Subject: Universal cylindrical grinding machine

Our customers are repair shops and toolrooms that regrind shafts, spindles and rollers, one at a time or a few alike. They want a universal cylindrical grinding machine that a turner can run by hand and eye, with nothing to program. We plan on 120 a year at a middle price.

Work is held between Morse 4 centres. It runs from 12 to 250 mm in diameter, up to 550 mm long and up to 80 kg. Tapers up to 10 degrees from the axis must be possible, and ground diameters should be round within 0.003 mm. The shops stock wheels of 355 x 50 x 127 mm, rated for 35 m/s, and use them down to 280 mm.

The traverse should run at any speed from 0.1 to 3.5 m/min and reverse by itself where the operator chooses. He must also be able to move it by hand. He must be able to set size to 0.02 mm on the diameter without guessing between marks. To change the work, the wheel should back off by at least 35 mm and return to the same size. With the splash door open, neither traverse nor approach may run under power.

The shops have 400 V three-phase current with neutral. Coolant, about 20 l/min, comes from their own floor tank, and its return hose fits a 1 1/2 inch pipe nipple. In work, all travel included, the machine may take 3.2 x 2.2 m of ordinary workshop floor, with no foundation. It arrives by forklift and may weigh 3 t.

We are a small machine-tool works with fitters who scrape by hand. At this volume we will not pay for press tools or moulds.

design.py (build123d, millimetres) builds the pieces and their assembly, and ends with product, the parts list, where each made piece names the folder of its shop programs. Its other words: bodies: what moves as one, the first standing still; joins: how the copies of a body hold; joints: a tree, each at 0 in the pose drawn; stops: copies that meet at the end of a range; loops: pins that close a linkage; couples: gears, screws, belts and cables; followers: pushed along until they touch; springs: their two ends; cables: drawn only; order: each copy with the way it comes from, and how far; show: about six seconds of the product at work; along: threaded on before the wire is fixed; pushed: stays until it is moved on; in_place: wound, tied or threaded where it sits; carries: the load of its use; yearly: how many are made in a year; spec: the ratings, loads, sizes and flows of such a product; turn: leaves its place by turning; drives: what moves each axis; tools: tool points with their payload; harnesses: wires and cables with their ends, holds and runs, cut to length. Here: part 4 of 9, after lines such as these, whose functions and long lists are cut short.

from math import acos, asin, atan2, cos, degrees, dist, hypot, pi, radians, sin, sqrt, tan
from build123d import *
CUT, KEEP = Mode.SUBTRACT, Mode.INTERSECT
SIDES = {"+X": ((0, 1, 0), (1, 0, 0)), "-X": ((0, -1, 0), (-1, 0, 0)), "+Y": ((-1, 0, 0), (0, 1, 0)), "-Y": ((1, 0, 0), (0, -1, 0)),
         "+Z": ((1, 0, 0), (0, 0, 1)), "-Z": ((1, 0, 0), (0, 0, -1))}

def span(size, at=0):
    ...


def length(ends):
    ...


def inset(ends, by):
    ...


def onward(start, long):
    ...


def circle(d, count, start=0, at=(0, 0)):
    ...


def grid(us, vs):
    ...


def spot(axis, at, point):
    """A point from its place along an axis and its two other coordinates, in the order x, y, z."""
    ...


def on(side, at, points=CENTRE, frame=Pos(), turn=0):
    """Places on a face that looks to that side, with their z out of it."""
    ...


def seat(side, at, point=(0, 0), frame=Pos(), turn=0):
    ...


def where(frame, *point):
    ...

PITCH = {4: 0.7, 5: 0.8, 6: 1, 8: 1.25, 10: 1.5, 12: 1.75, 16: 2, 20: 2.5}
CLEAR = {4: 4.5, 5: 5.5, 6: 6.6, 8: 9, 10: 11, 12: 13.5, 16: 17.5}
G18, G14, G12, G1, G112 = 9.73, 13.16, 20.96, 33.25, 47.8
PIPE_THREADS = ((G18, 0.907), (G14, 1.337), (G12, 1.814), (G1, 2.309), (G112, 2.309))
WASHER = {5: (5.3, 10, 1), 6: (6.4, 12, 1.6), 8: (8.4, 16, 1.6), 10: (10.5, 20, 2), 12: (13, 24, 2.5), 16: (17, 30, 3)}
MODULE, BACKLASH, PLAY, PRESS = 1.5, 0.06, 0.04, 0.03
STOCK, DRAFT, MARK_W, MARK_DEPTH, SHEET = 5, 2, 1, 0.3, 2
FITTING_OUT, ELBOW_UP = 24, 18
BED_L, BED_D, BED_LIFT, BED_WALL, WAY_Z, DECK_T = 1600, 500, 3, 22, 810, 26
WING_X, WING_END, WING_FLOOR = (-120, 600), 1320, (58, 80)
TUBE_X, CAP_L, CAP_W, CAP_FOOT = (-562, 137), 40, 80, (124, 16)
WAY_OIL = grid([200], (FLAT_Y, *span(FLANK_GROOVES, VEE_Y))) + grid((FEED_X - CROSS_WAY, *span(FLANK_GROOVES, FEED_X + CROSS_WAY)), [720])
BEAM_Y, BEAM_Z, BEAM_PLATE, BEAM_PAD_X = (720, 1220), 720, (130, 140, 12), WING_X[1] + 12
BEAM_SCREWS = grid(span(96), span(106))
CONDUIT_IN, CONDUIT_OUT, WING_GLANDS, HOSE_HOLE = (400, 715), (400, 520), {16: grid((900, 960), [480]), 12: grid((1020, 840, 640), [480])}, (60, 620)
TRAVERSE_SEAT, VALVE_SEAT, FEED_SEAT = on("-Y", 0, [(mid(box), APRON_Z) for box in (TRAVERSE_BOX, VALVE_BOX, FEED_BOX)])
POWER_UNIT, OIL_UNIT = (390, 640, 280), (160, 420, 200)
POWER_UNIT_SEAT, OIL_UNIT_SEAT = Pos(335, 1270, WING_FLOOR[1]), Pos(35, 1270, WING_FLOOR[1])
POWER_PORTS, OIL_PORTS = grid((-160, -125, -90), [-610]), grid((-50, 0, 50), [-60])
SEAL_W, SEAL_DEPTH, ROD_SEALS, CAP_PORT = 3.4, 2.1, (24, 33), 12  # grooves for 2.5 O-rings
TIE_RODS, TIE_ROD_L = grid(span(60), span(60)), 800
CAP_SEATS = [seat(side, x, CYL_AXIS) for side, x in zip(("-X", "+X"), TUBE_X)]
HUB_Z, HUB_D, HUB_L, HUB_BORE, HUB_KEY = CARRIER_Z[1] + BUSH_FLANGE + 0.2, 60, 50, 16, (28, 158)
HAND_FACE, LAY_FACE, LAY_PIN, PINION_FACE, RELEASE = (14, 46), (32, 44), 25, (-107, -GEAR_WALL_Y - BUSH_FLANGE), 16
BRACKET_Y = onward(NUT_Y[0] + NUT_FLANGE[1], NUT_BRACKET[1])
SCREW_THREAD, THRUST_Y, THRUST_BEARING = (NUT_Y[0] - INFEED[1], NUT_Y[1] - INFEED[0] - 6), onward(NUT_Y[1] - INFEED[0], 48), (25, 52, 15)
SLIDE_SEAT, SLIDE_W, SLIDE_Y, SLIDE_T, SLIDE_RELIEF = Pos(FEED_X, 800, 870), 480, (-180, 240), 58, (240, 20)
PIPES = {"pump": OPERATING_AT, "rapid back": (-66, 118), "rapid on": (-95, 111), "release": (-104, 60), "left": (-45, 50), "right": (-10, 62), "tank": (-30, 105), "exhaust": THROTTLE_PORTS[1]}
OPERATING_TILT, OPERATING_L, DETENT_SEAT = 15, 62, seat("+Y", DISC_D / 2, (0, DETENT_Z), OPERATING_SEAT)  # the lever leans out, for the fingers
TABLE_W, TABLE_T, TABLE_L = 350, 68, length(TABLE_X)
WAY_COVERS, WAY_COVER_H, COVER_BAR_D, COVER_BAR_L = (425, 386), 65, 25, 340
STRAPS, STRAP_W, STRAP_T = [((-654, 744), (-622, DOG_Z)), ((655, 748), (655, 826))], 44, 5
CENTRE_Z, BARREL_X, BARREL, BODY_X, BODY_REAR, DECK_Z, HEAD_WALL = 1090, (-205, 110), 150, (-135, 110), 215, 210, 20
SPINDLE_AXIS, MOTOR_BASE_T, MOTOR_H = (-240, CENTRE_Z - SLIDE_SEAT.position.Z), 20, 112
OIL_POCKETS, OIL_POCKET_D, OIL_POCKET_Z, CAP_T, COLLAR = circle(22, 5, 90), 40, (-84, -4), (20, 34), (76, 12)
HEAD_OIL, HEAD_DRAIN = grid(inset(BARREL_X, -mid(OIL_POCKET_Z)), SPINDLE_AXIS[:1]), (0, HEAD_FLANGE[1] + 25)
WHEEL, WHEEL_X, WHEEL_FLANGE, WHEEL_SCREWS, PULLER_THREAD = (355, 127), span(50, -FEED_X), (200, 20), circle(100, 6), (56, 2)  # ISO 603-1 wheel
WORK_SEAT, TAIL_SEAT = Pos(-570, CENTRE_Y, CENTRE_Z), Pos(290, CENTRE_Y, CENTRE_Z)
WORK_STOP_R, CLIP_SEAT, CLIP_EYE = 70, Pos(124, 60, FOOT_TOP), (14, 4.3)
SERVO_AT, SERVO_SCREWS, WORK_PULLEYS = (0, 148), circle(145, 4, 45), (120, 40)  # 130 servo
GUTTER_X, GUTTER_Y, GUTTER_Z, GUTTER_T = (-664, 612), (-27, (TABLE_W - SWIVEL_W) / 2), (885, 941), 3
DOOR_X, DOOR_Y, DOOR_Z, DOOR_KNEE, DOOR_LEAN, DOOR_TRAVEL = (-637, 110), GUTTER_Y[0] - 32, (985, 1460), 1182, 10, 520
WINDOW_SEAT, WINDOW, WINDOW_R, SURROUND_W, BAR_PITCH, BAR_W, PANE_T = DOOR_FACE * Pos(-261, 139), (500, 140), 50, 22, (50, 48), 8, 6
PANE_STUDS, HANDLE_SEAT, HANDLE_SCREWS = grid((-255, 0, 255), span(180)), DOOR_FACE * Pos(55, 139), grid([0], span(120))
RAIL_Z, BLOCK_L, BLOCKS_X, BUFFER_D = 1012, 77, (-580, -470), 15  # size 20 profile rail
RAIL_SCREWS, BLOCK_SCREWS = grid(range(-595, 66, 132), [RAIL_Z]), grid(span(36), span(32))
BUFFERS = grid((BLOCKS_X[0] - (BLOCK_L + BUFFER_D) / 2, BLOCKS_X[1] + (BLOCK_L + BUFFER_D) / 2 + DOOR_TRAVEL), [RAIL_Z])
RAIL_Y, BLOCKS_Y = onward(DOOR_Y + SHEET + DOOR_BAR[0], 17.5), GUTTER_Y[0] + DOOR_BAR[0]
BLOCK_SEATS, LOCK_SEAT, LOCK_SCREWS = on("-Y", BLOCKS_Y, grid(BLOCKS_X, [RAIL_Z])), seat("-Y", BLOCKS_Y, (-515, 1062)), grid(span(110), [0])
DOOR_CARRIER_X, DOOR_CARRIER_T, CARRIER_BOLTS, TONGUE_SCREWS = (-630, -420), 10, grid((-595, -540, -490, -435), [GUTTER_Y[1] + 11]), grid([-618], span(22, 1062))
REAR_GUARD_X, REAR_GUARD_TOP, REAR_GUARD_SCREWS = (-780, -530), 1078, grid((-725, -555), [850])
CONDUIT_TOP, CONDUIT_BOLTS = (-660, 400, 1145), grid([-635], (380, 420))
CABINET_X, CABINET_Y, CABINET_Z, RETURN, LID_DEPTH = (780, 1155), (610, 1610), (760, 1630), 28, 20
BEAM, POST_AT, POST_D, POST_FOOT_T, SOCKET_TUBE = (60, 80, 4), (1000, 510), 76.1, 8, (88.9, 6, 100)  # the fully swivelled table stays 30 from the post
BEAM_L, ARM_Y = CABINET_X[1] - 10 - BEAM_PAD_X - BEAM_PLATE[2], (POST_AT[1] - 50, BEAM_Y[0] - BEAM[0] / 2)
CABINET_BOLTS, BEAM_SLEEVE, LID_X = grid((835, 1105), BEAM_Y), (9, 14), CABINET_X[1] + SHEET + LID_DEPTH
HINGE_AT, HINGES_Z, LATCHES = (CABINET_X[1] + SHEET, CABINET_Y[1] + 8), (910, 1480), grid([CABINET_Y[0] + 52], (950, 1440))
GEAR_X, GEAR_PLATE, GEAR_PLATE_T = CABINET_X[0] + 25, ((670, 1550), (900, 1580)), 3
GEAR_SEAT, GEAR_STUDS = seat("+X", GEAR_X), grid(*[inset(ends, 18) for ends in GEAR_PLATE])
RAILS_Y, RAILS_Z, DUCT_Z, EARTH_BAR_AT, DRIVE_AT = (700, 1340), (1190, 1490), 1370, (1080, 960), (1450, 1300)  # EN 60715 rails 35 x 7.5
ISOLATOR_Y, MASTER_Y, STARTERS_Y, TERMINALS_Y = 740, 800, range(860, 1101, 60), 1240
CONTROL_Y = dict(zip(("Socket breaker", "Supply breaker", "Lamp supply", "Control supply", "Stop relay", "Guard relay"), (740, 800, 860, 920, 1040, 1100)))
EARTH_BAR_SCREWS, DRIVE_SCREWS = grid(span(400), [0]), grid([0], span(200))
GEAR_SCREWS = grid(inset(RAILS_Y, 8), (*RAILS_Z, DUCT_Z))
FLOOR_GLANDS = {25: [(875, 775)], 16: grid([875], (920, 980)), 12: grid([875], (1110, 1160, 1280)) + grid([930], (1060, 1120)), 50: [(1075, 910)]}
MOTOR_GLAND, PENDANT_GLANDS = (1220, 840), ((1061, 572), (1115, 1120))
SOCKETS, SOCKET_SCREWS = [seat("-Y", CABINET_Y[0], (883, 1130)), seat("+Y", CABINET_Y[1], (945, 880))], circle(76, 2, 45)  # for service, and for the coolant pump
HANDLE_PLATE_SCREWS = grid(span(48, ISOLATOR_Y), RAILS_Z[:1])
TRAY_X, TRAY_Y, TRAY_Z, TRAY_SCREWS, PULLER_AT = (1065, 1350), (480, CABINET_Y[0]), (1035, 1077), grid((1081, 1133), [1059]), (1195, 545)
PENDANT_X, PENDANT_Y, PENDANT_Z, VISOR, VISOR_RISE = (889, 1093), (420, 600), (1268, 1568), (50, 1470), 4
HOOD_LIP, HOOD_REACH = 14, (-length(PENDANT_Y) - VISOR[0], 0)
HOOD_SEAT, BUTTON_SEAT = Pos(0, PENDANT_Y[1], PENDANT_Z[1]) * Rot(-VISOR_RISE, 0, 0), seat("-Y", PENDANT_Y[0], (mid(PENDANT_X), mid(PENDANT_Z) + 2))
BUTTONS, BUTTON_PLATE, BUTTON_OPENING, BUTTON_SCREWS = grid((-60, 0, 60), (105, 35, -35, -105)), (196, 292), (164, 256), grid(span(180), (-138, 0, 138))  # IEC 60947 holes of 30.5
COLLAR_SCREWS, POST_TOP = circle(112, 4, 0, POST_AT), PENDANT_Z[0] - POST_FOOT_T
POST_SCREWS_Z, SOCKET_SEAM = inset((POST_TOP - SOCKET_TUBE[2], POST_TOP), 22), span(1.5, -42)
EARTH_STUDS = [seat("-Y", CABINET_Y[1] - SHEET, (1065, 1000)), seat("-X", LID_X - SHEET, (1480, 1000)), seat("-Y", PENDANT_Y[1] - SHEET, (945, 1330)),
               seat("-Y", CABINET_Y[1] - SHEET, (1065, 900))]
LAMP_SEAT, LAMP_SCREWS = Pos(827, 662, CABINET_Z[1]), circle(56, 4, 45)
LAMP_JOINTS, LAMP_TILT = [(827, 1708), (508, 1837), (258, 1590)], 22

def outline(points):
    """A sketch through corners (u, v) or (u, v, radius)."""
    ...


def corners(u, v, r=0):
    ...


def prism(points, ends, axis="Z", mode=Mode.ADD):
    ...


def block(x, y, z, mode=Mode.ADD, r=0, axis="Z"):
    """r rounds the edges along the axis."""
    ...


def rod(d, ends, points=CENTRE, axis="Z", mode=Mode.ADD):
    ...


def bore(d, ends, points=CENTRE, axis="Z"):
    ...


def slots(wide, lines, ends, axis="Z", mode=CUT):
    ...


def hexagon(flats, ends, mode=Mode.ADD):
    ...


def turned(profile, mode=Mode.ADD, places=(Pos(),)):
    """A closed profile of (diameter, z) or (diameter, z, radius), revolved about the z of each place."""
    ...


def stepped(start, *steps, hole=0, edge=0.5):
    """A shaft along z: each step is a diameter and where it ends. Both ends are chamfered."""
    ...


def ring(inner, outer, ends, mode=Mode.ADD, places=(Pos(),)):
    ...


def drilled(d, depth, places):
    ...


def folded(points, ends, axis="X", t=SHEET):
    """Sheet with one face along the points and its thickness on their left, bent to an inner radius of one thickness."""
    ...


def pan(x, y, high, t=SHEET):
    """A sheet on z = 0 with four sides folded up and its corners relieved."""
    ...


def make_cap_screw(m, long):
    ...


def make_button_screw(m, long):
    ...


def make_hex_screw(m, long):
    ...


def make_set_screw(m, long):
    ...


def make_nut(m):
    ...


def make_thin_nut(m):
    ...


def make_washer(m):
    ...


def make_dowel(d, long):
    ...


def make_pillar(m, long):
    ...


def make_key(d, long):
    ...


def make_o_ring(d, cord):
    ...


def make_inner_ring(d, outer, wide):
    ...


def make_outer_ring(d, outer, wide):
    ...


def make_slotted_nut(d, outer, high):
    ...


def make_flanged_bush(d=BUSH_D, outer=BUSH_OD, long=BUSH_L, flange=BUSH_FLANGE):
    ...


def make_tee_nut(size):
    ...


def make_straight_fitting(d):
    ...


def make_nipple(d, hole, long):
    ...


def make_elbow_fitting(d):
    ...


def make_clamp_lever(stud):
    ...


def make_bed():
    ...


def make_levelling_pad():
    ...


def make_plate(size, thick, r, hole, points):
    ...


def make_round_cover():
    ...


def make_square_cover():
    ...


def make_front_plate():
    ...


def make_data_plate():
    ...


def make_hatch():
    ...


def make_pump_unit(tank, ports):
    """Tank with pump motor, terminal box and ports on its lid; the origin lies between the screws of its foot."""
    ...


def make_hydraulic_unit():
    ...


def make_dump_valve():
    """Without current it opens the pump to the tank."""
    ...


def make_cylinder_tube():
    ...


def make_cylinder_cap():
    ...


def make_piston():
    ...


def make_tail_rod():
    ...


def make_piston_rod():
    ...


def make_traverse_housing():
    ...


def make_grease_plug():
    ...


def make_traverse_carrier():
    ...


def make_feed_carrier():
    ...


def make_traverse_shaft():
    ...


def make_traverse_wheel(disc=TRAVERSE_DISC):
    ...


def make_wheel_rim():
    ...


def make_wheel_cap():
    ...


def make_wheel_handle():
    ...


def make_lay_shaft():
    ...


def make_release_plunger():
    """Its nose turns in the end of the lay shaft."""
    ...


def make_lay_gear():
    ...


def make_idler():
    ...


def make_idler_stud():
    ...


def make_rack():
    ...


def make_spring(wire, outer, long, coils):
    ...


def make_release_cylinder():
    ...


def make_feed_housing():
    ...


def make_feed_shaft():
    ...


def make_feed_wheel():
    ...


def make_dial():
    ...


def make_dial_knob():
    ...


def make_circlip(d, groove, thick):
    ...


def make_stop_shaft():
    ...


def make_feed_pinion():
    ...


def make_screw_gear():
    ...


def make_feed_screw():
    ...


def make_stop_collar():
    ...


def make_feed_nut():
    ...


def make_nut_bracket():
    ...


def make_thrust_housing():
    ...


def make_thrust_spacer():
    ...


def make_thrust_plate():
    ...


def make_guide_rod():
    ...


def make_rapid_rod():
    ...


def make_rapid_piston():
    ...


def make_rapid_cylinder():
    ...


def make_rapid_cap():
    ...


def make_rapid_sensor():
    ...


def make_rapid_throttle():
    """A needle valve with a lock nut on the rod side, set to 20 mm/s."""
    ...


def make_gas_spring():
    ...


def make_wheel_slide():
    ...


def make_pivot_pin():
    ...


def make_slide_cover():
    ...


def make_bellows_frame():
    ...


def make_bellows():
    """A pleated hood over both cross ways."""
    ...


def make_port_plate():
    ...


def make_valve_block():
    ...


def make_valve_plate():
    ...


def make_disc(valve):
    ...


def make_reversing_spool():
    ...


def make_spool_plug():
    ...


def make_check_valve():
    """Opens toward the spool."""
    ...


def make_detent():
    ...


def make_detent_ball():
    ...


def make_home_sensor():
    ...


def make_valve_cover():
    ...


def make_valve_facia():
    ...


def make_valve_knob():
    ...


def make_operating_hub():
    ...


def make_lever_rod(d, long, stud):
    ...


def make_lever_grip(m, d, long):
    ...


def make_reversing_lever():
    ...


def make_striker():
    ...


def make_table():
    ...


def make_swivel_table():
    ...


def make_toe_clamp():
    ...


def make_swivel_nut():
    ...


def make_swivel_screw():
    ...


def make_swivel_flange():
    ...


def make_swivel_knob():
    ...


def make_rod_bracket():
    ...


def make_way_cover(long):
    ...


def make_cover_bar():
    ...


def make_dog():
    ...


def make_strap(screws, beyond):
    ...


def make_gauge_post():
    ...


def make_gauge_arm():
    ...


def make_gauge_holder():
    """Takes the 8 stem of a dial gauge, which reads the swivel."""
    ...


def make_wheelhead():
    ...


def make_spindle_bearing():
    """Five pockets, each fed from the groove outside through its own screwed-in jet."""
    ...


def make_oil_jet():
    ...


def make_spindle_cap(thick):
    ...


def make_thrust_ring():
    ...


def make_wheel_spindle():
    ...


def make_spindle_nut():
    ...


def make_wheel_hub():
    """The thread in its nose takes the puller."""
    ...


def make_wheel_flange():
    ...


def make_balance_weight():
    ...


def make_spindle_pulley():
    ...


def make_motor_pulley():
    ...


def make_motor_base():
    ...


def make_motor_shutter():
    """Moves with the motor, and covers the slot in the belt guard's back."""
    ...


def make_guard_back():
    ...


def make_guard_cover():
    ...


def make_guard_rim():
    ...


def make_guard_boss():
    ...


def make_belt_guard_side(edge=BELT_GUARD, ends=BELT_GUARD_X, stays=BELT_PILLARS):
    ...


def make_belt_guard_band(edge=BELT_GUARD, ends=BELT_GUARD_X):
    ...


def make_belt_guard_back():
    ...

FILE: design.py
def make_window_pane():
    with BuildPart() as part:
        block(*[side + 70 for side in WINDOW], (0, PANE_T), r=12)
        slots(6.8, [grid(span(1, x), [y]) for x, y in PANE_STUDS], (0, PANE_T))
    return part.part


def make_window_surround():
    with BuildPart() as part:
        block(*[side + 2 * SURROUND_W for side in WINDOW], (0, 9), r=WINDOW_R + SURROUND_W)
        block(*WINDOW, (0, 9), CUT, WINDOW_R)
        fillet(part.edges().group_by(Axis.Z)[-1], 6)
    return part.part


def make_bow_handle():
    with BuildPart() as part:
        prism([(-72, 0), (-72, 42, 20), (72, 42, 20), (72, 0), (48, 0), (48, 28, 9), (-48, 28, 9), (-48, 0)], 26, "X")
        fillet([edge for edge in part.edges() if abs(edge.center().X) > 12 and edge.center().Z > 1], 5)
        bore(6, (0, 14), HANDLE_SCREWS)
    return part.part


def make_door_rail():
    with BuildPart() as part:
        block(inset(DOOR_X, 2), RAIL_Y, span(20, RAIL_Z))
        bore(6, RAIL_Y, RAIL_SCREWS + BUFFERS, "Y")
    return part.part


def make_rail_block():
    with BuildPart() as part:
        block(BLOCK_L, 44, (-GUTTER_T, 25))
        block(BLOCK_L, 20 + PLAY, (12.5 - PLAY, 25), CUT)
        bore(5, (-GUTTER_T, 6), BLOCK_SCREWS)
    return part.part


def make_buffer():
    with BuildPart() as part:
        stepped(-8, (6, 0), (BUFFER_D, 10))
    return part.part


def make_door_lock():
    with BuildPart() as part:
        block(150, 40, (-GUTTER_T, 27), r=3)
        block((-75, -45), 17, (13, 18), CUT)
        bore(5, (-GUTTER_T, 8), LOCK_SCREWS)
    return part.part


def make_lock_tongue():
    with BuildPart() as part:
        block((-115, -91), 38, (14, 30))
        block((-91, -48), 16, (14, 17))
        bore(6, (14, 30), [where(LOCK_SEAT.inverse(), x, 0, z)[:2] for x, z in TONGUE_SCREWS])
    return part.part


def make_rear_guard():
    with BuildPart() as part:
        folded([(TABLE_W + 90, REAR_GUARD_TOP), (TABLE_W, REAR_GUARD_TOP), (TABLE_W, WAY_Z + 20)], REAR_GUARD_X, t=GUTTER_T)
        bore(CLEAR[8], onward(TABLE_W, GUTTER_T), REAR_GUARD_SCREWS, "Y")
        bore(CLEAR[6], onward(REAR_GUARD_TOP, -GUTTER_T), CONDUIT_BOLTS)
    return part.part


def make_conduit_bracket():
    with BuildPart() as part:
        x, y, z = CONDUIT_TOP
        folded([(x, z + 38), (x, REAR_GUARD_TOP), (x + 40, REAR_GUARD_TOP)], span(76, y), "Y", GUTTER_T)
        bore(50.5, onward(x, GUTTER_T), [(y, z)], "X")
        bore(CLEAR[6], onward(REAR_GUARD_TOP, GUTTER_T), CONDUIT_BOLTS)
    return part.part


def make_gland(m, hole):
    with BuildPart() as part:
        stepped(-9, (m, 0), (m + 3, 18), (m, 25), hole=hole, edge=1)
        hexagon(m + 4, (0, 4))
        bore(hole, (0, 4))
    return part.part


# Cabinet


def make_beam_plate():
    return make_plate(BEAM_PLATE[:2], BEAM_PLATE[2], 8, CLEAR[12], BEAM_SCREWS)


def make_box_tube(long):
    with BuildPart() as part:
        block(*BEAM[:2], (0, long), r=BEAM[2] + 2)
        block(*[side - 2 * BEAM[2] for side in BEAM[:2]], (0, long), CUT, 2)
    return part.part


def make_cabinet_beam():
    with BuildPart() as part:
        add(make_box_tube(BEAM_L))
        bore(BEAM_SLEEVE[1], BEAM[1], [(0, x - BEAM_PAD_X - BEAM_PLATE[2]) for x, _ in CABINET_BOLTS[::2]], "Y")
    return part.part


def make_beam_sleeve():
    with BuildPart() as part:
        ring(*BEAM_SLEEVE, (-BEAM[1], 0))
    return part.part


def make_post_foot():
    with BuildPart() as part:
        block(100, 100, (0, POST_FOOT_T), r=10)
    return part.part


def make_pendant_post():
    with BuildPart() as part:
        ring(POST_D - 8, POST_D, (CABINET_Z[0] + POST_FOOT_T, POST_TOP))
        bore(8.2, (0, POST_D), grid([0], POST_SCREWS_Z), "Y")
    return part.part


def make_post_socket():
    with BuildPart() as part:
        d, wall, long = SOCKET_TUBE
        ring(d - 2 * wall, d, (-long, 0))
        ring(d - 1.5, d, SOCKET_SEAM, CUT)
        bore(8, (0, d), [(0, z - POST_TOP) for z in POST_SCREWS_Z], "Y")
    return part.part


def make_post_flange():
    with BuildPart() as part:
        rod(130, (0, POST_FOOT_T), [POST_AT])
        bore(6, (0, POST_FOOT_T), COLLAR_SCREWS)
    return part.part


def make_cabinet_shell():
    with BuildPart() as part:
        (x0, x1), (y0, y1) = CABINET_X, CABINET_Y
        folded([(x1, y1 - RETURN), (x1, y1), (x0, y1), (x0, y0), (x1, y0), (x1, y0 + RETURN)], CABINET_Z, "Z")
        drilled(46, SHEET, SOCKETS)
        drilled(CLEAR[4], SHEET, [place for frame in SOCKETS for place in on("+Z", 0, SOCKET_SCREWS, frame)])
        bore(CLEAR[6], onward(y0, SHEET), TRAY_SCREWS, "Y")
        bore(25.3, onward(y0, SHEET), PENDANT_GLANDS[1:], "Y")
        bore(16.3, onward(x0, SHEET), [MOTOR_GLAND], "X")
    return part.part


def cabinet_end(z, way):
    """Floor or roof, with a lip for the door's seal."""
    x0, x1 = CABINET_X
    folded([(x0 + 20, z), (x1, z), (x1, z + way * RETURN)][::way], inset(CABINET_Y, RETURN), "Y")
    block((x0 + SHEET, x1 - 2 * SHEET), inset(CABINET_Y, SHEET), onward(z, way * SHEET), r=SHEET)


def make_cabinet_floor():
    with BuildPart() as part:
        cabinet_end(CABINET_Z[0], 1)
        for d, points in ((CLEAR[8], CABINET_BOLTS), *[(m + 0.3, at) for m, at in FLOOR_GLANDS.items()]):
            bore(d, onward(CABINET_Z[0], SHEET), points)
    return part.part


def make_cabinet_roof():
    with BuildPart() as part:
        cabinet_end(CABINET_Z[1], -1)
        drilled(CLEAR[6], SHEET, on("+Z", 0, LAMP_SCREWS, LAMP_SEAT))
        drilled(20, SHEET, [LAMP_SEAT])
    return part.part


def make_cabinet_door():
    with BuildPart() as part:
        pan(CABINET_Y, (-CABINET_Z[1], -CABINET_Z[0]), LID_DEPTH)
        for d, points in ((22.3, [*LATCHES, (ISOLATOR_Y, RAILS_Z[0])]), (CLEAR[4], HANDLE_PLATE_SCREWS)):
            bore(d, (0, SHEET), [(y, -z) for y, z in points])
    return part.part


def make_door_seal():
    with BuildPart() as part:
        for by, mode in ((6, Mode.ADD), (RETURN - 4, CUT)):
            block(inset(CABINET_Y, by), inset(CABINET_Z, by), (-0.5, LID_DEPTH), mode)
    return part.part


def make_hinge_half(way):
    with BuildPart() as part:
        rod(14, (0, 40 * way))
        block((0, 16 * way), (-8, -3), (0, 40 * way))
        bore(8 + 0.1 * (way > 0), (0, 40 * way))
    return part.part


def make_latch():
    with BuildPart() as part:
        stepped(-LID_DEPTH, (22, 0), (28, 5), hole=12 + PLAY)
    return part.part


def make_latch_cam():
    with BuildPart() as part:
        behind = -LID_DEPTH - 2 * SHEET
        rod(12, (behind, 4))
        block((-38, 10), 18, onward(behind, -4), r=4)
        block(10, 2, (1, 4), CUT)
    return part.part


def make_gear_plate():
    with BuildPart() as part:
        add(make_plate(GEAR_PLATE, -GEAR_PLATE_T, 6, CLEAR[8], GEAR_STUDS))
        bore(5, (-GEAR_PLATE_T, 0), GEAR_SCREWS + [where(Pos(at), *point)[:2] for at, points in ((EARTH_BAR_AT, EARTH_BAR_SCREWS), (DRIVE_AT, DRIVE_SCREWS)) for point in points])
    return part.part


def make_hat_rail():
    with BuildPart() as part:
        half = [(13.5, 0), (13.5, 6.5), (17.5, 6.5), (17.5, 7.5), (12.5, 7.5), (12.5, 1)]
        prism(half + [(-u, v) for u, v in half[::-1]], RAILS_Y, "X")
        bore(CLEAR[5], (0, 1), grid(inset(RAILS_Y, 8), [0]))
    return part.part


def make_duct():
    with BuildPart() as part:
        block(RAILS_Y, 60, (0, 80))
        block(RAILS_Y, 56, (1, 80), CUT)
        slots(30, [grid([y], (30, 90)) for y in range(ISOLATOR_Y, STARTERS_Y.stop, STARTERS_Y.step)] + [grid([TERMINALS_Y], (30, 90))], 60, "Y")
        bore(CLEAR[5], (0, 1), grid(inset(RAILS_Y, 8), [0]))
    return part.part


def make_device(wide, high, deep):
    """Switchgear that clips on a hat rail."""
    with BuildPart() as part:
        half = [(13.6, 4), (high / 2, 4), (high / 2, 0.7 * deep), (high / 2 - 18, 0.7 * deep), (high / 2 - 18, deep)]
        prism(half + [(-u, v) for u, v in half[::-1]], wide, "X")
        block(wide, 35, (4, 7.5), CUT)
    return part.part


def make_isolator():
    with BuildPart() as part:
        add(make_device(50, 80, 76))
        block(6, 6, (76, LID_X - GEAR_X + 8))
    return part.part


def make_isolator_handle():
    with BuildPart() as part:
        block(66, 66, (0, 14), r=6)
        rod(44, (14, 20))
        block(14, 60, (20, 38), r=5)
        bore(16, (0, 12))
        bore(4, (0, 9), grid(span(48), [0]))
    return part.part


def make_earth_bar():
    with BuildPart() as part:
        add(make_plate((420, 15), 5, 2, CLEAR[5], EARTH_BAR_SCREWS))
        block(370, 15, (5, 50))
    return part.part


def make_servo_drive():
    with BuildPart() as part:
        add(make_plate((80, 220), 5, 4, CLEAR[5], DRIVE_SCREWS))
        block(80, 176, (5, 180))
    return part.part


def make_panel_socket():
    with BuildPart() as part:
        block(72, 72, (0, 10), r=5)
        block(58, (-16, 32), (10, 30), r=5, axis="X")
        rod(44, (-28, 0))
        bore(4, (0, 9), SOCKET_SCREWS)
    return part.part


def make_tray():
    with BuildPart() as part:
        pan(TRAY_X, TRAY_Y, length(TRAY_Z))
        bore(CLEAR[6], onward(TRAY_Y[1], -SHEET), [(x, z - TRAY_Z[0]) for x, z in TRAY_SCREWS], "Y")
    return part.part


def make_hub_puller():
    """Screws into the wheel hub; its middle screw then bears on the spindle's end."""
    with BuildPart() as part:
        stepped(0, (PULLER_THREAD[0], 18), (50, 40), hole=16, edge=1)
        bore(36, (0, 22))
        bore(8, (16, 26), [(0, 31)], "X")
    return part.part


# Pendant and lamp


def make_pendant_hood():
    with BuildPart() as part:
        x0, x1 = PENDANT_X
        folded([(x1, -HOOD_LIP), (x1, 0), (x0, 0), (x0, -HOOD_LIP)], HOOD_REACH, "Y")
    return part.part


def make_pendant_side():
    with BuildPart() as part:
        (front, rear), low = PENDANT_Y, PENDANT_Z[0]
        prism([(front - 4, VISOR[1]), (front - 4, low), (rear, low), *[where(HOOD_SEAT, 0, y, -HOOD_LIP)[1:] for y in (HOOD_REACH[1] + 1, HOOD_REACH[0])]], (0, SHEET))
    return part.part


def make_pendant_back():
    with BuildPart() as part:
        block(inset(PENDANT_X, SHEET), (PENDANT_Z[0] + RETURN, PENDANT_Z[1] - SHEET - 0.05), (0, SHEET))
        chamfer(part.edges().filter_by(Axis.Z).group_by(Axis.Y)[-1], SHEET)
    return part.part


def make_pendant_body():
    with BuildPart() as part:
        (front, rear), (low, high) = PENDANT_Y, PENDANT_Z
        folded([(front, high - SHEET - 0.05 + (rear - front - SHEET) * tan(radians(VISOR_RISE))), (front, low), (rear, low), (rear, low + RETURN)], inset(PENDANT_X, SHEET))
        chamfer(part.edges().filter_by(Axis.Y).group_by(Axis.Z)[-1], SHEET)
        extrude(BUTTON_SEAT * outline(corners(*BUTTON_OPENING, 8)), SHEET, dir=(0, 1, 0), mode=CUT)
        drilled(5.4, SHEET, on("+Z", 0, BUTTON_SCREWS, BUTTON_SEAT))
        bore(CLEAR[6], onward(low, SHEET), COLLAR_SCREWS)
        bore(25.3, onward(low, SHEET), PENDANT_GLANDS[:1])
    return part.part


def make_pendant_gasket():
    with BuildPart() as part:
        add(make_plate(BUTTON_PLATE, SHEET, 4, CLEAR[4], BUTTON_SCREWS))
        block(*BUTTON_OPENING, (0, SHEET), CUT, 8)
    return part.part


def make_button_plate():
    with BuildPart() as part:
        add(make_plate(BUTTON_PLATE, SHEET, 4, CLEAR[4], BUTTON_SCREWS))
        bore(30.5, (0, SHEET), BUTTONS)
    return part.part


def make_clinch_nut():
    with BuildPart() as part:
        stepped(-0.9, (5.4, 0), (7.9, 2), hole=4, edge=0.1)
    return part.part


def make_button():
    with BuildPart() as part:
        stepped(-52, (28, -14), (30, 0), (37, 12), edge=1.5)
        bore(26, (4, 12))
    return part.part


def make_button_cap():
    with BuildPart() as part:
        turned([(0, 4), (26, 4), (26, 20, 4), (0, 20)])
    return part.part


def make_mushroom():
    with BuildPart() as part:
        turned([(0, 4), (26, 4), (26, 18), (44, 18), (44, 33, 9), (0, 33)])
    return part.part


def make_lamp_foot():
    with BuildPart() as part:
        up = LAMP_JOINTS[0][1] - CABINET_Z[1]
        turned([(0, 0), (88, 0), (84, 12), (60, 36, 8), (56, 44), (0, 44)])
        block(40, (0, 20), (44, up))
        rod(46, (0, 20), [(0, up)], "Y")
        bore(6, (0, 12), LAMP_SCREWS)
    return part.part


def make_lamp_arm(k, d):
    with BuildPart() as part:
        long, side = dist(*LAMP_JOINTS[k:k + 2]), (0, 20 - 40 * k)
        rod(44, side, grid((0, long), [0]))
        block((0, long), 12, tuple(0.4 * z for z in side))
        rod(d, (25, long - 25), axis="X")
    return part.part


def make_lamp_knob():
    with BuildPart() as part:
        turned([(0, 0), (18, 0), (18, 10), (40, 16, 3), (40, 28, 6), (0, 28)])
    return part.part


def make_lamp_head():
    with BuildPart() as part:
        rod(44, (0, 20))
        block((0, 50), 26, (0, 20))
        rod(112, (-25, 135), [(100, 0)], "Y")
        rod(12, (-20, 110), circle(108, 14, 0, (100, 0)), "Y")
    return part.part


def copies(name, first, last=None):
    return [f"{name}-{k}" for k in range(first, (last or first) + 1)]


def made(folder, material, finish, *threads):
    return {"folder": folder, "material": material, "finish": finish} | ({"threads": list(threads)} if threads else {})


def bought(name, finish, grams=None, *threads, **more):
    return {"bought": name, "finish": finish} | ({"grams": grams} if grams else {}) | ({"threads": list(threads)} if threads else {}) | more


def male(d, ends, pitch=None, at=(0, 0), axis="Z"):
    return {"male": True, "d": d, "pitch": pitch or (PITCH | dict(PIPE_THREADS))[d], "from": spot(axis, ends[0], at), "to": spot(axis, ends[1], at)}


def female(*sizes, **place):
    return male(*sizes, **place) | {"male": False}


def left(thread):
    return thread | {"left": True}


def joined(names, other, how):
    return [[name, other, how] for name in names]


def put(names, way, travel):
    return {"put": names, "from": SIDES[way][1] if isinstance(way, str) else way, "travel": travel}


def joint(name, kind, parent, at, axis, ends=None, **more):
    """The body that it moves has its name."""
    return {"name": name, "type": kind, "on": parent, "moves": name, "at": at, "axis": SIDES[axis][1]} | ({"range": ends} if ends else {}) | more


def stop(name, at, *between):
    return {"joint": name, "at": at, "between": between}


def couple(follows, drive, ratio, *between, **more):
    return {"follows": follows, "drive": drive, "between": between} | ({"ratio": ratio} if ratio else {}) | more


# The transit straps: their upper screws come out, and they swing down
UNSCREWED, STRAP_SWING, STRAP_RANGES = 5400, 180, [(-50, 266), (0, 226)]
UNSTRAPPED = {f"{side} strap{part}": to for part, to in ((" screw", UNSCREWED), ("", STRAP_SWING)) for side in ("left", "right")}


PHASES, PHASE_COLOURS, EARTH, CONTROL_WIRE = ("1", "2", "3"), ("brown", "black", "grey"), "green-yellow", "0.5 mm2 blue"
TERMINAL_X, FLOOR_Z, RISER_X = GEAR_X + 38, CABINET_Z[0], FLOOR_GLANDS[16][0][0]
MOTORS = ("wheel", "oil", "hydraulic", "coolant")
SWITCHGEAR = {  # copy, place along its rail, rail, height
    "isolator": ("Isolator-1", ISOLATOR_Y, 0, 80), "master": ("Master contactor-1", MASTER_Y, 0, 86), "strip": ("Terminals-1", TERMINALS_Y, 0, 60),
    **{name: (copy, y, 0, 170) for name, copy, y in zip((*MOTORS, "work"), ["Wheel starter-1", *copies("Pump starter", 1, 3), "Drive starter-1"], STARTERS_Y)},
    **{device.split()[0].lower(): (device + "-1", y, 1, high) for (device, y), high in zip(CONTROL_Y.items(), (86, 86, 90, 90, 100, 100))}}


def end(copy, by, at, out, **more):
    return {"on": copy, "by": by, "at": at, "out": SIDES[out][1]} | more


def hold(at, along, copy=None):
    return {"at": at, "along": SIDES[along][1]} | ({"by": copy} if copy else {})


def in_gland(copy, side, face, at):
    return hold(where(seat(side, face, at), 0, 0, 8), side, "Gland " + copy)


def in_floor(m, k, first=1):
    return in_gland(f"M{m}-{first + k}", "-Z", FLOOR_Z, FLOOR_GLANDS[m][k])


def stripped(at, along="+Z"):
    return hold(at, along) | {"by": "strip"}


def terminals(name, out, aside=0, pitch=4.5, tier=0):
    copy, y, rail, high = SWITCHGEAR[name]
    return end(copy, "ferrule", (TERMINAL_X - 20 * tier, y + aside, span(high, RAILS_Z[rail])[out == "+Z"]), out, row=(0, 1, 0), pitch=pitch)


def on_earth_bar(y, out="-Z"):
    return end("Earth bar-1", "ferrule", (TERMINAL_X, y, span(15, EARTH_BAR_AT[1])[out == "+Z"]), out)


def on_stud(copy, frame, out, under=0.8 + WASHER[6][2]):
    return end(copy, "ring M6", where(frame, 0, 0, under), out, row=tuple(Plane(frame).z_dir))


def feeder(name, device, far, way, holds, earth_y, amps, mm2=1.5, neutral=False, after="Gland M12-6", **cable):
    """A power cable that is stripped in the cabinet: its phases go to a device, its earth core to a clamp of its own."""
    y = SWITCHGEAR[device][1]
    cores = [(f"{name} L{k}", k, colour, amps) for k, colour in zip(PHASES, PHASE_COLOURS)] + [(f"{name} N", "N", "blue", 10)] * neutral + [("PE", "PE", EARTH, 0)]
    return {"name": name, "after": after, "holds": holds | {"fork": hold((RISER_X, y, 890), "+Z")},
            "ends": {"far": far, "jacket": stripped((RISER_X, y, 870)), "near": terminals(device, "-Z", pitch=10), "bar": on_earth_bar(earth_y)},
            "runs": [["far", *way, "jacket"], ["jacket", 20, "fork"], ["fork", abs(earth_y - y) + 65, "bar"],
                     {"via": ["fork", 310 - SWITCHGEAR[device][3] / 2, (RISER_X, y, 1000), "near"], "cover": "grey sleeve"}],
            "cables": [{"kind": f"{len(cores)}x{mm2} flex cable", "from": "far", "to": "jacket", "cores": [[net, pin, pin, *rest] for net, pin, *rest in cores], **cable}],
            "wires": [[net, f"jacket.{pin}", "bar.1" if pin == "PE" else f"near.{pin}", f"{mm2} mm2 {colour}", load] for net, pin, colour, load in cores]}


def signal_cable(kind, near, far, nets, amps=0.3, **more):
    colours = ("brown", "blue", "black", "white", "grey", "pink", "violet", "orange")
    return {"kind": kind, "from": near, "to": far, "cores": [[net, str(k + 1), str(k + 1), colours[k % 8], amps] for k, net in enumerate(nets)], **more}


def sensor(name, far, way, holds, aside, nets, tier=0, amps=0.3):
    return {"name": name, "after": "Gland M12-6", "ends": {"far": far, "near": terminals("strip", "-Z", aside, tier=tier)}, "holds": holds, "runs": [["far", *way, "near"]],
            "cables": [signal_cable(f"{len(nets)}x0.5 cable", "near", "far", nets, amps, d=5.2)]}


def chained(nets):
    """Wires from stop to stop along each net; every net has a pin of its own at each stop."""
    pins, wires = {}, []
    for net, stops, wire, amps in nets:
        for name in stops.split():
            pins.setdefault(name, []).append(net)
        places = [f"{name}.{len(pins[name])}" for name in stops.split()]
        wires += [[net, a, b, wire, amps] for a, b in zip(places, places[1:])]
    return wires


def panel_harness():
    """The spindle oil pump lies ahead of the master contactor, so that it runs on while the wheel coasts."""
    watched = ("stop", "master", "wheel", "hydraulic", "coolant", "work", "strip")
    power = [(f"L{k}", "isolator master oil", "4 mm2 black", 14) for k in PHASES] + [(f"Switched L{k}", "master wheel hydraulic coolant work", "4 mm2 black", 13) for k in PHASES]
    power += [("L1", "isolator socket supply", "4 mm2 black", 11), ("N", "isolator socket supply", "4 mm2 blue", 11)]
    power += [("Fused L", "supply lamp control", "1 mm2 red", 1), ("Fused N", "supply lamp control", "1 mm2 blue", 1)]
    control = [("+24V", "control strip"), ("0V", "control strip guard stop work coolant hydraulic oil wheel master"), ("Fused 24V", "strip guard stop"),
               ("Safe 1", "stop master"), ("Safe 2", "stop work strip"), ("Oil pressure", "strip wheel")]
    control += [(net, "stop strip") for net in STOP_NETS] + [(net, "guard strip") for net in (*LOCK_NETS[:5], "Wheel back")] + [(net, "guard drive") for net in ("STO 1", "STO 2")]
    control += [(f"Mirror {k}", f"{a} {b}") for k, (a, b) in enumerate(zip(watched, watched[1:]))] + [("Run wheel", "wheel guard")]
    control += [(f"{kind} {motor}", f"strip {motor}") for motor in MOTORS for kind in ("Hold", "Run")] + [(net, "strip drive") for net in (*SPEED_NETS, "Wheel back", "0V")]
    control += [(net, "guard strip") for net in ("Start wheel", "Start hydraulic", "Lever home", "Dump valve")] + [("Run hydraulic", "hydraulic guard")]
    places = sorted({y for _, y, *_ in SWITCHGEAR.values()})
    in_duct = lambda *via: {"via": via, "in": "Duct-1", "dressed": True}
    return {"name": "Panel", "after": "Guard relay-1", "wires": chained(power + [(*net, CONTROL_WIRE, 0.5) for net in control]),
            "ends": {name: terminals(name, "-Z" if rail else "+Z", pitch=4) | ({"row": (1, 0, 0)} if name in ("stop", "guard") else {})
                     for name, (_, _, rail, _) in SWITCHGEAR.items()}
            | {"drive": end("Servo drive-1", "pluggable 3.81 10", (TERMINAL_X + 40, DRIVE_AT[0] - 40, DUCT_Z), "-Y", row=(1, 0, 0))},
            "holds": {f"y{y}": hold((TERMINAL_X, y, DUCT_Z), "+Y") for y in places},
            "runs": [in_duct(f"y{a}", b - a, f"y{b}") for a, b in zip(places, places[1:])] + [in_duct(f"y{places[-1]}", 165, "drive")]
            + [{"via": [name, abs(RAILS_Z[rail] - DUCT_Z) - high / 2 - 4, f"y{y}"], "dressed": True} for name, (_, y, rail, high) in SWITCHGEAR.items()]}


def pendant_harness():
    """Each row has the start and the stop button of one motor."""
    stations = {"reset": "Reset button-1", "speed": "Speed knob-1", "selector": "Work selector-1", "mushroom": "Stop button-1"}
    stations |= {f"{kind}_{motor}": f"{colour} button-{k + 1}" for kind, colour in (("start", "Blue"), ("stop", "Red")) for k, motor in enumerate(MOTORS)}
    nets = [("Fused 24V", "selector stop_oil"), ("Safe 2", "stop_coolant stop_hydraulic stop_wheel"), ("0V", " ".join(f"start_{motor}" for motor in MOTORS[::-1])), ("Mirror 5", "reset")]
    nets += [*zip(STOP_NETS, ["mushroom"] * 4 + ["reset"]), *zip(SPEED_NETS, ["speed"] * 3 + ["selector"] * 2)]
    nets += [net for motor in MOTORS for net in ((f"Hold {motor}", f"stop_{motor} start_{motor}"), (f"Run {motor}", f"start_{motor}"))]
    nets += [(f"Start {motor}", f"start_{motor}") for motor in ("wheel", "hydraulic")]  # these two start through the guard relay; Run lights their buttons
    (x, y), (wall_x, wall_z), backs = *PENDANT_GLANDS, [where(BUTTON_SEAT, *at, 2 * SHEET - 52) for at in BUTTONS]
    cable = signal_cable("25x0.5 cable", "inner", "jacket", [net for net, _ in nets] + ["PE"])
    cable["cores"][-1][3:] = EARTH, 0
    return {"name": "Pendant", "after": "@pendant", "cables": [cable],
            "ends": {name: end(copy, "ferrule", at, "+Y", row=(1, 0, 0), pitch=5) for (name, copy), at in zip(stations.items(), backs)}
            | {"jacket": stripped((x, y, PENDANT_Z[0] + 25)), "stud": on_stud("Weld stud M6x16-3", EARTH_STUDS[2], "+X"),
               "inner": stripped((RISER_X + 50, 1120, 1040), "+Y"), "strip": terminals("strip", "-Z", -35, 4), "bar": on_earth_bar(1200, "+Z")},
            "holds": {"pendant": in_gland("M25-3", "-Z", PENDANT_Z[0], (x, y)), "wall": in_gland("M25-2", "-Y", CABINET_Y[0], (wall_x, wall_z)), "fork": hold((RISER_X + 50, 1145, 1040), "+Y")}
            | {f"row{k}": hold((x, y, z + 10), "+Z") for k, (_, _, z) in enumerate(backs[:4])},
            "runs": [["jacket", 33, "pendant", 250, (x + 25, y - 45, 1190), (wall_x + 5, y - 60, wall_z + 20), "wall", 585, (1045, 840, 1080), "inner"], ["inner", 25, "fork", 170, "strip"], ["fork", 150, "bar"],
                     ["jacket", 32, "row3", 70, "row2", 70, "row1", 70, "row0"], ["row3", 130, "stud"], *[[f"row{k % 4}", (200, 160, 140)[k // 4], name] for k, name in enumerate(stations)]],
            "wires": chained([(net, way, CONTROL_WIRE, 0.3) for net, stops in nets for way in ("inner strip", "jacket " + stops)]
                             + [("PE", way, f"0.5 mm2 {EARTH}", 0) for way in ("inner bar", "jacket stud")])}


def workhead_harness():
    x, y, z = CONDUIT_TOP
    plug = lambda along, pins: end("Servo motor-1", f"M17 {pins}", where(WORK_SEAT, along, 0, SERVO_AT[1] + 85), "+Z")
    at_drive = lambda out: end("Servo drive-1", "ferrule", (GEAR_X + out, DRIVE_AT[0], DRIVE_AT[1] - 88), "-Z", row=(0, 1, 0), pitch=6)
    return {"name": "Workhead", "after": "Gland M12-6",
            "ends": {"motor": plug(-35, 4), "encoder": plug(5, 8), "lock": end("Door lock-1", "M12 8", where(LOCK_SEAT, 0, 0, -GUTTER_T), "+Y", exit=(0, 0, -1)),
                     "output": at_drive(100), "feedback": at_drive(150), "strip": terminals("strip", "-Z", 68)},
            "holds": {"clip": hold(where(WORK_SEAT * CLIP_SEAT, CLIP_EYE[0], 0, CLIP_EYE[1]), "+Y", "Cable clip-1"), "top": in_gland("M50-1", "-X", x, (y, z)),
                      "in": in_gland("M50-2", "-X", -BED_L / 2, CONDUIT_IN), "out": in_gland("M50-3", "+X", BED_L / 2, CONDUIT_OUT), "floor": in_floor(50, 0, 4)},
            "runs": [["motor", 595, (-585, 270, 1450), (-550, 380, 1340), (-555, y, 1200), "top"], ["encoder", 610, (-545, 270, 1450), (-535, 380, 1340), (-540, y, 1190), "top"],
                     ["lock", 310, (-495, 45, 990), (-432, 160, 985), "clip", 380, (-470, 322, 980), (-525, 335, 1030), (-550, 345, 1100), (-585, y, 1140), "top"],
                     {"via": ["top", 1080, (-950, y, 1135), (-1100, y, 1060), (-1155, y, 920), (-1085, y, 765), (-950, y, 718), "in"], "cover": "conduit 34"},
                     {"via": ["in", 1690, (-700, y, 660), (-520, y, 510), (0, y, 440), (560, y, 495), "out"], "cover": "braid"},
                     {"via": ["out", 780, (1025, 560, 520), (1075, 780, 540), "floor"], "cover": "conduit 34"},
                     ["floor", 830, (1045, 1030, 920), (925, 1410, 1060), "output"], ["floor", 820, (1065, 1030, 920), (970, 1410, 1060), "feedback"], ["floor", 700, (1025, 1020, 930), (875, 1290, 1050), "strip"]],
            "cables": [{"kind": "4x0.75 screened robot cable", "from": "output", "to": "motor",
                        "cores": [[f"Servo {k}", k, k, colour, 3] for k, colour in zip(PHASES, PHASE_COLOURS)] + [["PE", "4", "4", EARTH, 0]]},
                       signal_cable("8x0.25 screened robot cable", "feedback", "encoder", ["Encoder " + net for net in ("5V", "0V", "data +", "data -", "clock +", "clock -")]),
                       signal_cable("8x0.25 robot cable", "strip", "lock", LOCK_NETS)]}


def loose_wires(name, ends, runs, nets, holds=None, after="Gland M12-6"):
    return {"name": name, "after": after, "ends": ends, "holds": holds or {}, "runs": runs, "wires": chained(nets)}


STOP_NETS, SPEED_NETS = ("Stop 11", "Stop 12", "Stop 21", "Stop 22", "Reset"), ("10V", "Speed", "Analogue 0V", "Jog", "Auto")
LOCK_NETS = ("Door 11", "Door 12", "Door 21", "Door 22", "Unlock", "0V")
IN_WING = [in_gland(copy, "+X", WING_X[1], at) for copy, at in zip(("M16-4", "M16-5", "M12-6", "M12-7", "M12-8"), WING_GLANDS[16] + WING_GLANDS[12])]


def mouth(fitting, elbow=False, body="frame"):
    return (body, where(fitting, FITTING_OUT, 0, ELBOW_UP), Plane(fitting).x_dir) if elbow else (body, where(fitting, 0, 0, FITTING_OUT), Plane(fitting).z_dir)


def oil_line(first, points, last, d=8, finish="steel"):
    """A pipe or hose from one mouth through points of the frame to another."""
    places = [first[1], *points, last[1]]
    between = [["frame", at, tuple((Vector(after) - Vector(before)).normalized())] for before, at, after in zip(places, points, places[2:])]
    return {"d": d, "finish": finish, "through": [[*first[:2], tuple(first[2])], *between, [*last[:2], tuple(-last[2])]]}


def from_valves(port, points, last, down=True):
    """Down behind the bed's front wall, or straight on into the channel."""
    first = mouth(seat("-Z", 0, PIPES[port], VALVE_SEAT))
    x, _, z = first[1]
    return oil_line(first, [(x, 52, z - 35), (x, 52, 590)] * down + points, last)


def cylinder_hose(port, way, copy, far):
    near = (f"Straight fitting-{8 + list(PIPES).index(port)}", mouth(seat("-Z", 0, PIPES[port], VALVE_SEAT)))
    ends = {name: {"on": fitting, "by": "fitting", "at": at, "out": tuple(out)} for name, (fitting, (_, at, out)) in (("valves", near), ("cylinder", (copy, far)))}
    ends["cylinder"]["after"] = copy
    return {"name": f"Oil hose {port}", "after": "@valve block", "ends": ends, "runs": [["valves", *way, "cylinder"]],
            "cables": [{"kind": "PA hose 8x6", "d": 8, "from": "valves", "to": "cylinder"}]}


def way_oil(k, points, under):
    return oil_line(OIL_MOUTHS[2], points, ("frame", (*WAY_OIL[k], WAY_Z - DECK_T - under), Vector(0, 0, -1)), 6, "copper")


POWER_MOUTHS, OIL_MOUTHS = ([mouth(place) for place in on("+Z", unit[2], ports, frame)] for unit, ports, frame in ((POWER_UNIT, POWER_PORTS, POWER_UNIT_SEAT), (OIL_UNIT, OIL_PORTS, OIL_UNIT_SEAT)))
CAP_MOUTHS = [mouth(seat("+Y", CAP_W / 2, (0, CAP_PORT), frame, -90), True) for frame in CAP_SEATS]
HEAD_MOUTHS = [mouth(place, True, "wheelhead") for place in on("+Z", SPINDLE_AXIS[1] + BARREL / 2, HEAD_OIL, SLIDE_SEAT, 150)]


if __name__ == "__main__":
    bed = make_bed()
    levelling_pad = make_levelling_pad()
    round_cover = make_round_cover()
    square_cover = make_square_cover()
    front_plate = make_front_plate()
    data_plate = make_data_plate()
    hatch = make_hatch()
    hydraulic_unit = make_hydraulic_unit()
    dump_valve = make_dump_valve()
    spindle_oil_unit = make_pump_unit(OIL_UNIT, OIL_PORTS)
    straight_fitting = make_straight_fitting(G14)
    elbow_fitting = make_elbow_fitting(G14)
    drain_nipple = make_nipple(G112, 40, 50)
    table_spout = make_nipple(G1, 27, 40)
    thin_nut_m20 = make_thin_nut(20)
    hex_screw_m20x80 = make_hex_screw(20, 80)
    hex_screw_m8x20 = make_hex_screw(8, 20)
    button_screw_m6x12 = make_button_screw(6, 12)
    button_screw_m6x16 = make_button_screw(6, 16)
    button_screw_m4x10 = make_button_screw(4, 10)
    cylinder_tube = make_cylinder_tube()

    cylinder_cap = make_cylinder_cap()
    piston = make_piston()
    tail_rod = make_tail_rod()
    piston_rod = make_piston_rod()
    tie_rod = make_dowel(8, TIE_ROD_L)
    o_ring_45x2_5 = make_o_ring(45, 2.5)
    o_ring_25x2_5 = make_o_ring(25, 2.5)
    nut_m8 = make_nut(8)
    cap_screw_m8x25 = make_cap_screw(8, 25)
    traverse_housing = make_traverse_housing()
    feed_housing = make_feed_housing()
    traverse_carrier = make_traverse_carrier()
    feed_carrier = make_feed_carrier()
    traverse_shaft = make_traverse_shaft()
    traverse_wheel = make_traverse_wheel()
    wheel_rim = make_wheel_rim()
    wheel_cap = make_wheel_cap()
    lay_shaft = make_lay_shaft()
    lay_gear = make_lay_gear()
    idler = make_idler()
    idler_stud = make_idler_stud()
    rack = make_rack()
    flanged_bush = make_flanged_bush()
    wheel_handle = make_wheel_handle()
    return_spring = make_spring(2, 44, LAY_FACE[0], 5)
    release_cylinder = make_release_cylinder()
    release_plunger = make_release_plunger()
    dowel_5x35 = make_dowel(5, 35)
    cap_screw_m6x20 = make_cap_screw(6, 20)
    grease_plug = make_grease_plug()
    dowel_6x30 = make_dowel(6, 30)
    cap_screw_m8x100 = make_cap_screw(8, 100)
    key_16x28 = make_key(16, 28)
    feed_shaft = make_feed_shaft()
    feed_wheel = make_feed_wheel()
    dial = make_dial()
    stop_shaft = make_stop_shaft()
    feed_pinion = make_feed_pinion()
    screw_gear = make_screw_gear()
    feed_screw = make_feed_screw()
    stop_collar = make_stop_collar()
    feed_nut = make_feed_nut()
    nut_bracket = make_nut_bracket()
    thrust_housing = make_thrust_housing()
    thrust_spacer = make_thrust_spacer()
    thrust_plate = make_thrust_plate()
    guide_rod = make_guide_rod()
    rapid_rod = make_rapid_rod()
    rapid_piston = make_rapid_piston()
    rapid_cylinder = make_rapid_cylinder()
    rapid_cap = make_rapid_cap()
    wheel_slide = make_wheel_slide()
    pivot_pin = make_pivot_pin()
    slide_cover = make_slide_cover()
    bellows_frame = make_bellows_frame()
    dial_knob = make_dial_knob()
    dial_clip = make_circlip(HUB_D, HUB_D - 3, 2)
    thrust_nut = make_slotted_nut(25, 38, 7)
    thrust_inner_ring = make_inner_ring(*THRUST_BEARING)
    thrust_outer_ring = make_outer_ring(*THRUST_BEARING)
    rapid_sensor = make_rapid_sensor()
    rapid_throttle = make_rapid_throttle()
    gas_spring = make_gas_spring()
    gas_spring_rod = make_dowel(8, WING_END - BRACKET_Y[1] - 10)
    bellows = make_bellows()
    dowel_6x20 = make_dowel(6, 20)
    o_ring_11x2_5 = make_o_ring(11, 2.5)
    dowel_8x80 = make_dowel(8, 80)
    dowel_8x50 = make_dowel(8, 50)
    cap_screw_m6x25 = make_cap_screw(6, 25)
    set_screw_m6x10 = make_set_screw(6, 10)
    cap_screw_m6x30 = make_cap_screw(6, 30)
    o_ring_58x2_5 = make_o_ring(58, 2.5)
    cap_screw_m10x140 = make_cap_screw(10, 140)
    cap_screw_m6x16 = make_cap_screw(6, 16)
    cap_screw_m10x45 = make_cap_screw(10, 45)
    port_plate = make_port_plate()
    valve_block = make_valve_block()
    valve_plate = make_valve_plate()
    operating_disc = make_disc("operating")
    pilot_disc = make_disc("pilot")
    throttle_disc = make_disc("throttle")
    reversing_spool = make_reversing_spool()
    spool_plug = make_spool_plug()
    valve_cover = make_valve_cover()
    valve_knob = make_valve_knob()
    operating_hub = make_operating_hub()
    valve_facia = make_valve_facia()
    check_valve = make_check_valve()
    detent = make_detent()
    detent_ball = make_detent_ball()
    home_sensor = make_home_sensor()
    o_ring_65x2_5 = make_o_ring(65, 2.5)
    o_ring_35x2_5 = make_o_ring(35, 2.5)
    dowel_5x70 = make_dowel(5, 70)
    operating_lever = make_lever_rod(10, OPERATING_L, 15)
    operating_grip = make_lever_grip(8, 28, 50)
    reversing_lever = make_reversing_lever()
    striker = make_striker()
    cap_screw_m6x80 = make_cap_screw(6, 80)
    dowel_5x50 = make_dowel(5, 50)
    pillar_m4x12 = make_pillar(4, 12)
    button_screw_m4x8 = make_button_screw(4, 8)
    set_screw_m8x12 = make_set_screw(8, 12)
    nut_m10 = make_nut(10)
    dowel_5x40 = make_dowel(5, 40)
    dog_screw = make_cap_screw(10, 65)
    table = make_table()
    swivel_table = make_swivel_table()
    toe_clamp = make_toe_clamp()
    swivel_nut = make_swivel_nut()
    swivel_screw = make_swivel_screw()
    swivel_flange = make_swivel_flange()
    swivel_knob = make_swivel_knob()
    rod_bracket = make_rod_bracket()
    left_way_cover = make_way_cover(WAY_COVERS[0])
    right_way_cover = make_way_cover(WAY_COVERS[1])
    cover_bar = make_cover_bar()
    dog = make_dog()
    left_strap = make_strap(STRAPS[0], 28)
    right_strap = make_strap(STRAPS[1], 12)
    gauge_post = make_gauge_post()
    gauge_arm = make_gauge_arm()
    gauge_holder = make_gauge_holder()
    dog_lever = make_clamp_lever(41)
    gauge_lever = make_clamp_lever(20)
    cap_screw_m6x60 = make_cap_screw(6, 60)
    dowel_16x30 = make_dowel(16, 30)
    set_screw_m6x20 = make_set_screw(6, 20)
    cap_screw_m10x35 = make_cap_screw(10, 35)
    washer_m16 = make_washer(16)
    nut_m16 = make_nut(16)
    tee_nut_10 = make_tee_nut(10)
    washer_m8 = make_washer(8)
    button_screw_m8x20 = make_button_screw(8, 20)
    button_screw_m8x16 = make_button_screw(8, 16)
    hex_screw_m12x55 = make_hex_screw(12, 55)
    cap_screw_m8x60 = make_cap_screw(8, 60)
    wheelhead = make_wheelhead()
    spindle_bearing = make_spindle_bearing()
    oil_jet = make_oil_jet()
    wheel_end_cap = make_spindle_cap(CAP_T[0])
    pulley_end_cap = make_spindle_cap(CAP_T[1])
    thrust_ring = make_thrust_ring()
    wheel_spindle = make_wheel_spindle()
    wheel_nut = make_spindle_nut()
    pulley_nut = make_spindle_nut()
    wheel_hub = make_wheel_hub()
    wheel_flange = make_wheel_flange()
    balance_weight = make_balance_weight()
    spindle_pulley = make_spindle_pulley()
    motor_pulley = make_motor_pulley()
    motor_base = make_motor_base()
    motor_shutter = make_motor_shutter()
    guard_back = make_guard_back()
    guard_cover = make_guard_cover()
    guard_rim = make_guard_rim()
    guard_boss = make_guard_boss()
    belt_guard_back = make_belt_guard_back()
    belt_guard_side = make_belt_guard_side()
    belt_guard_band = make_belt_guard_band()
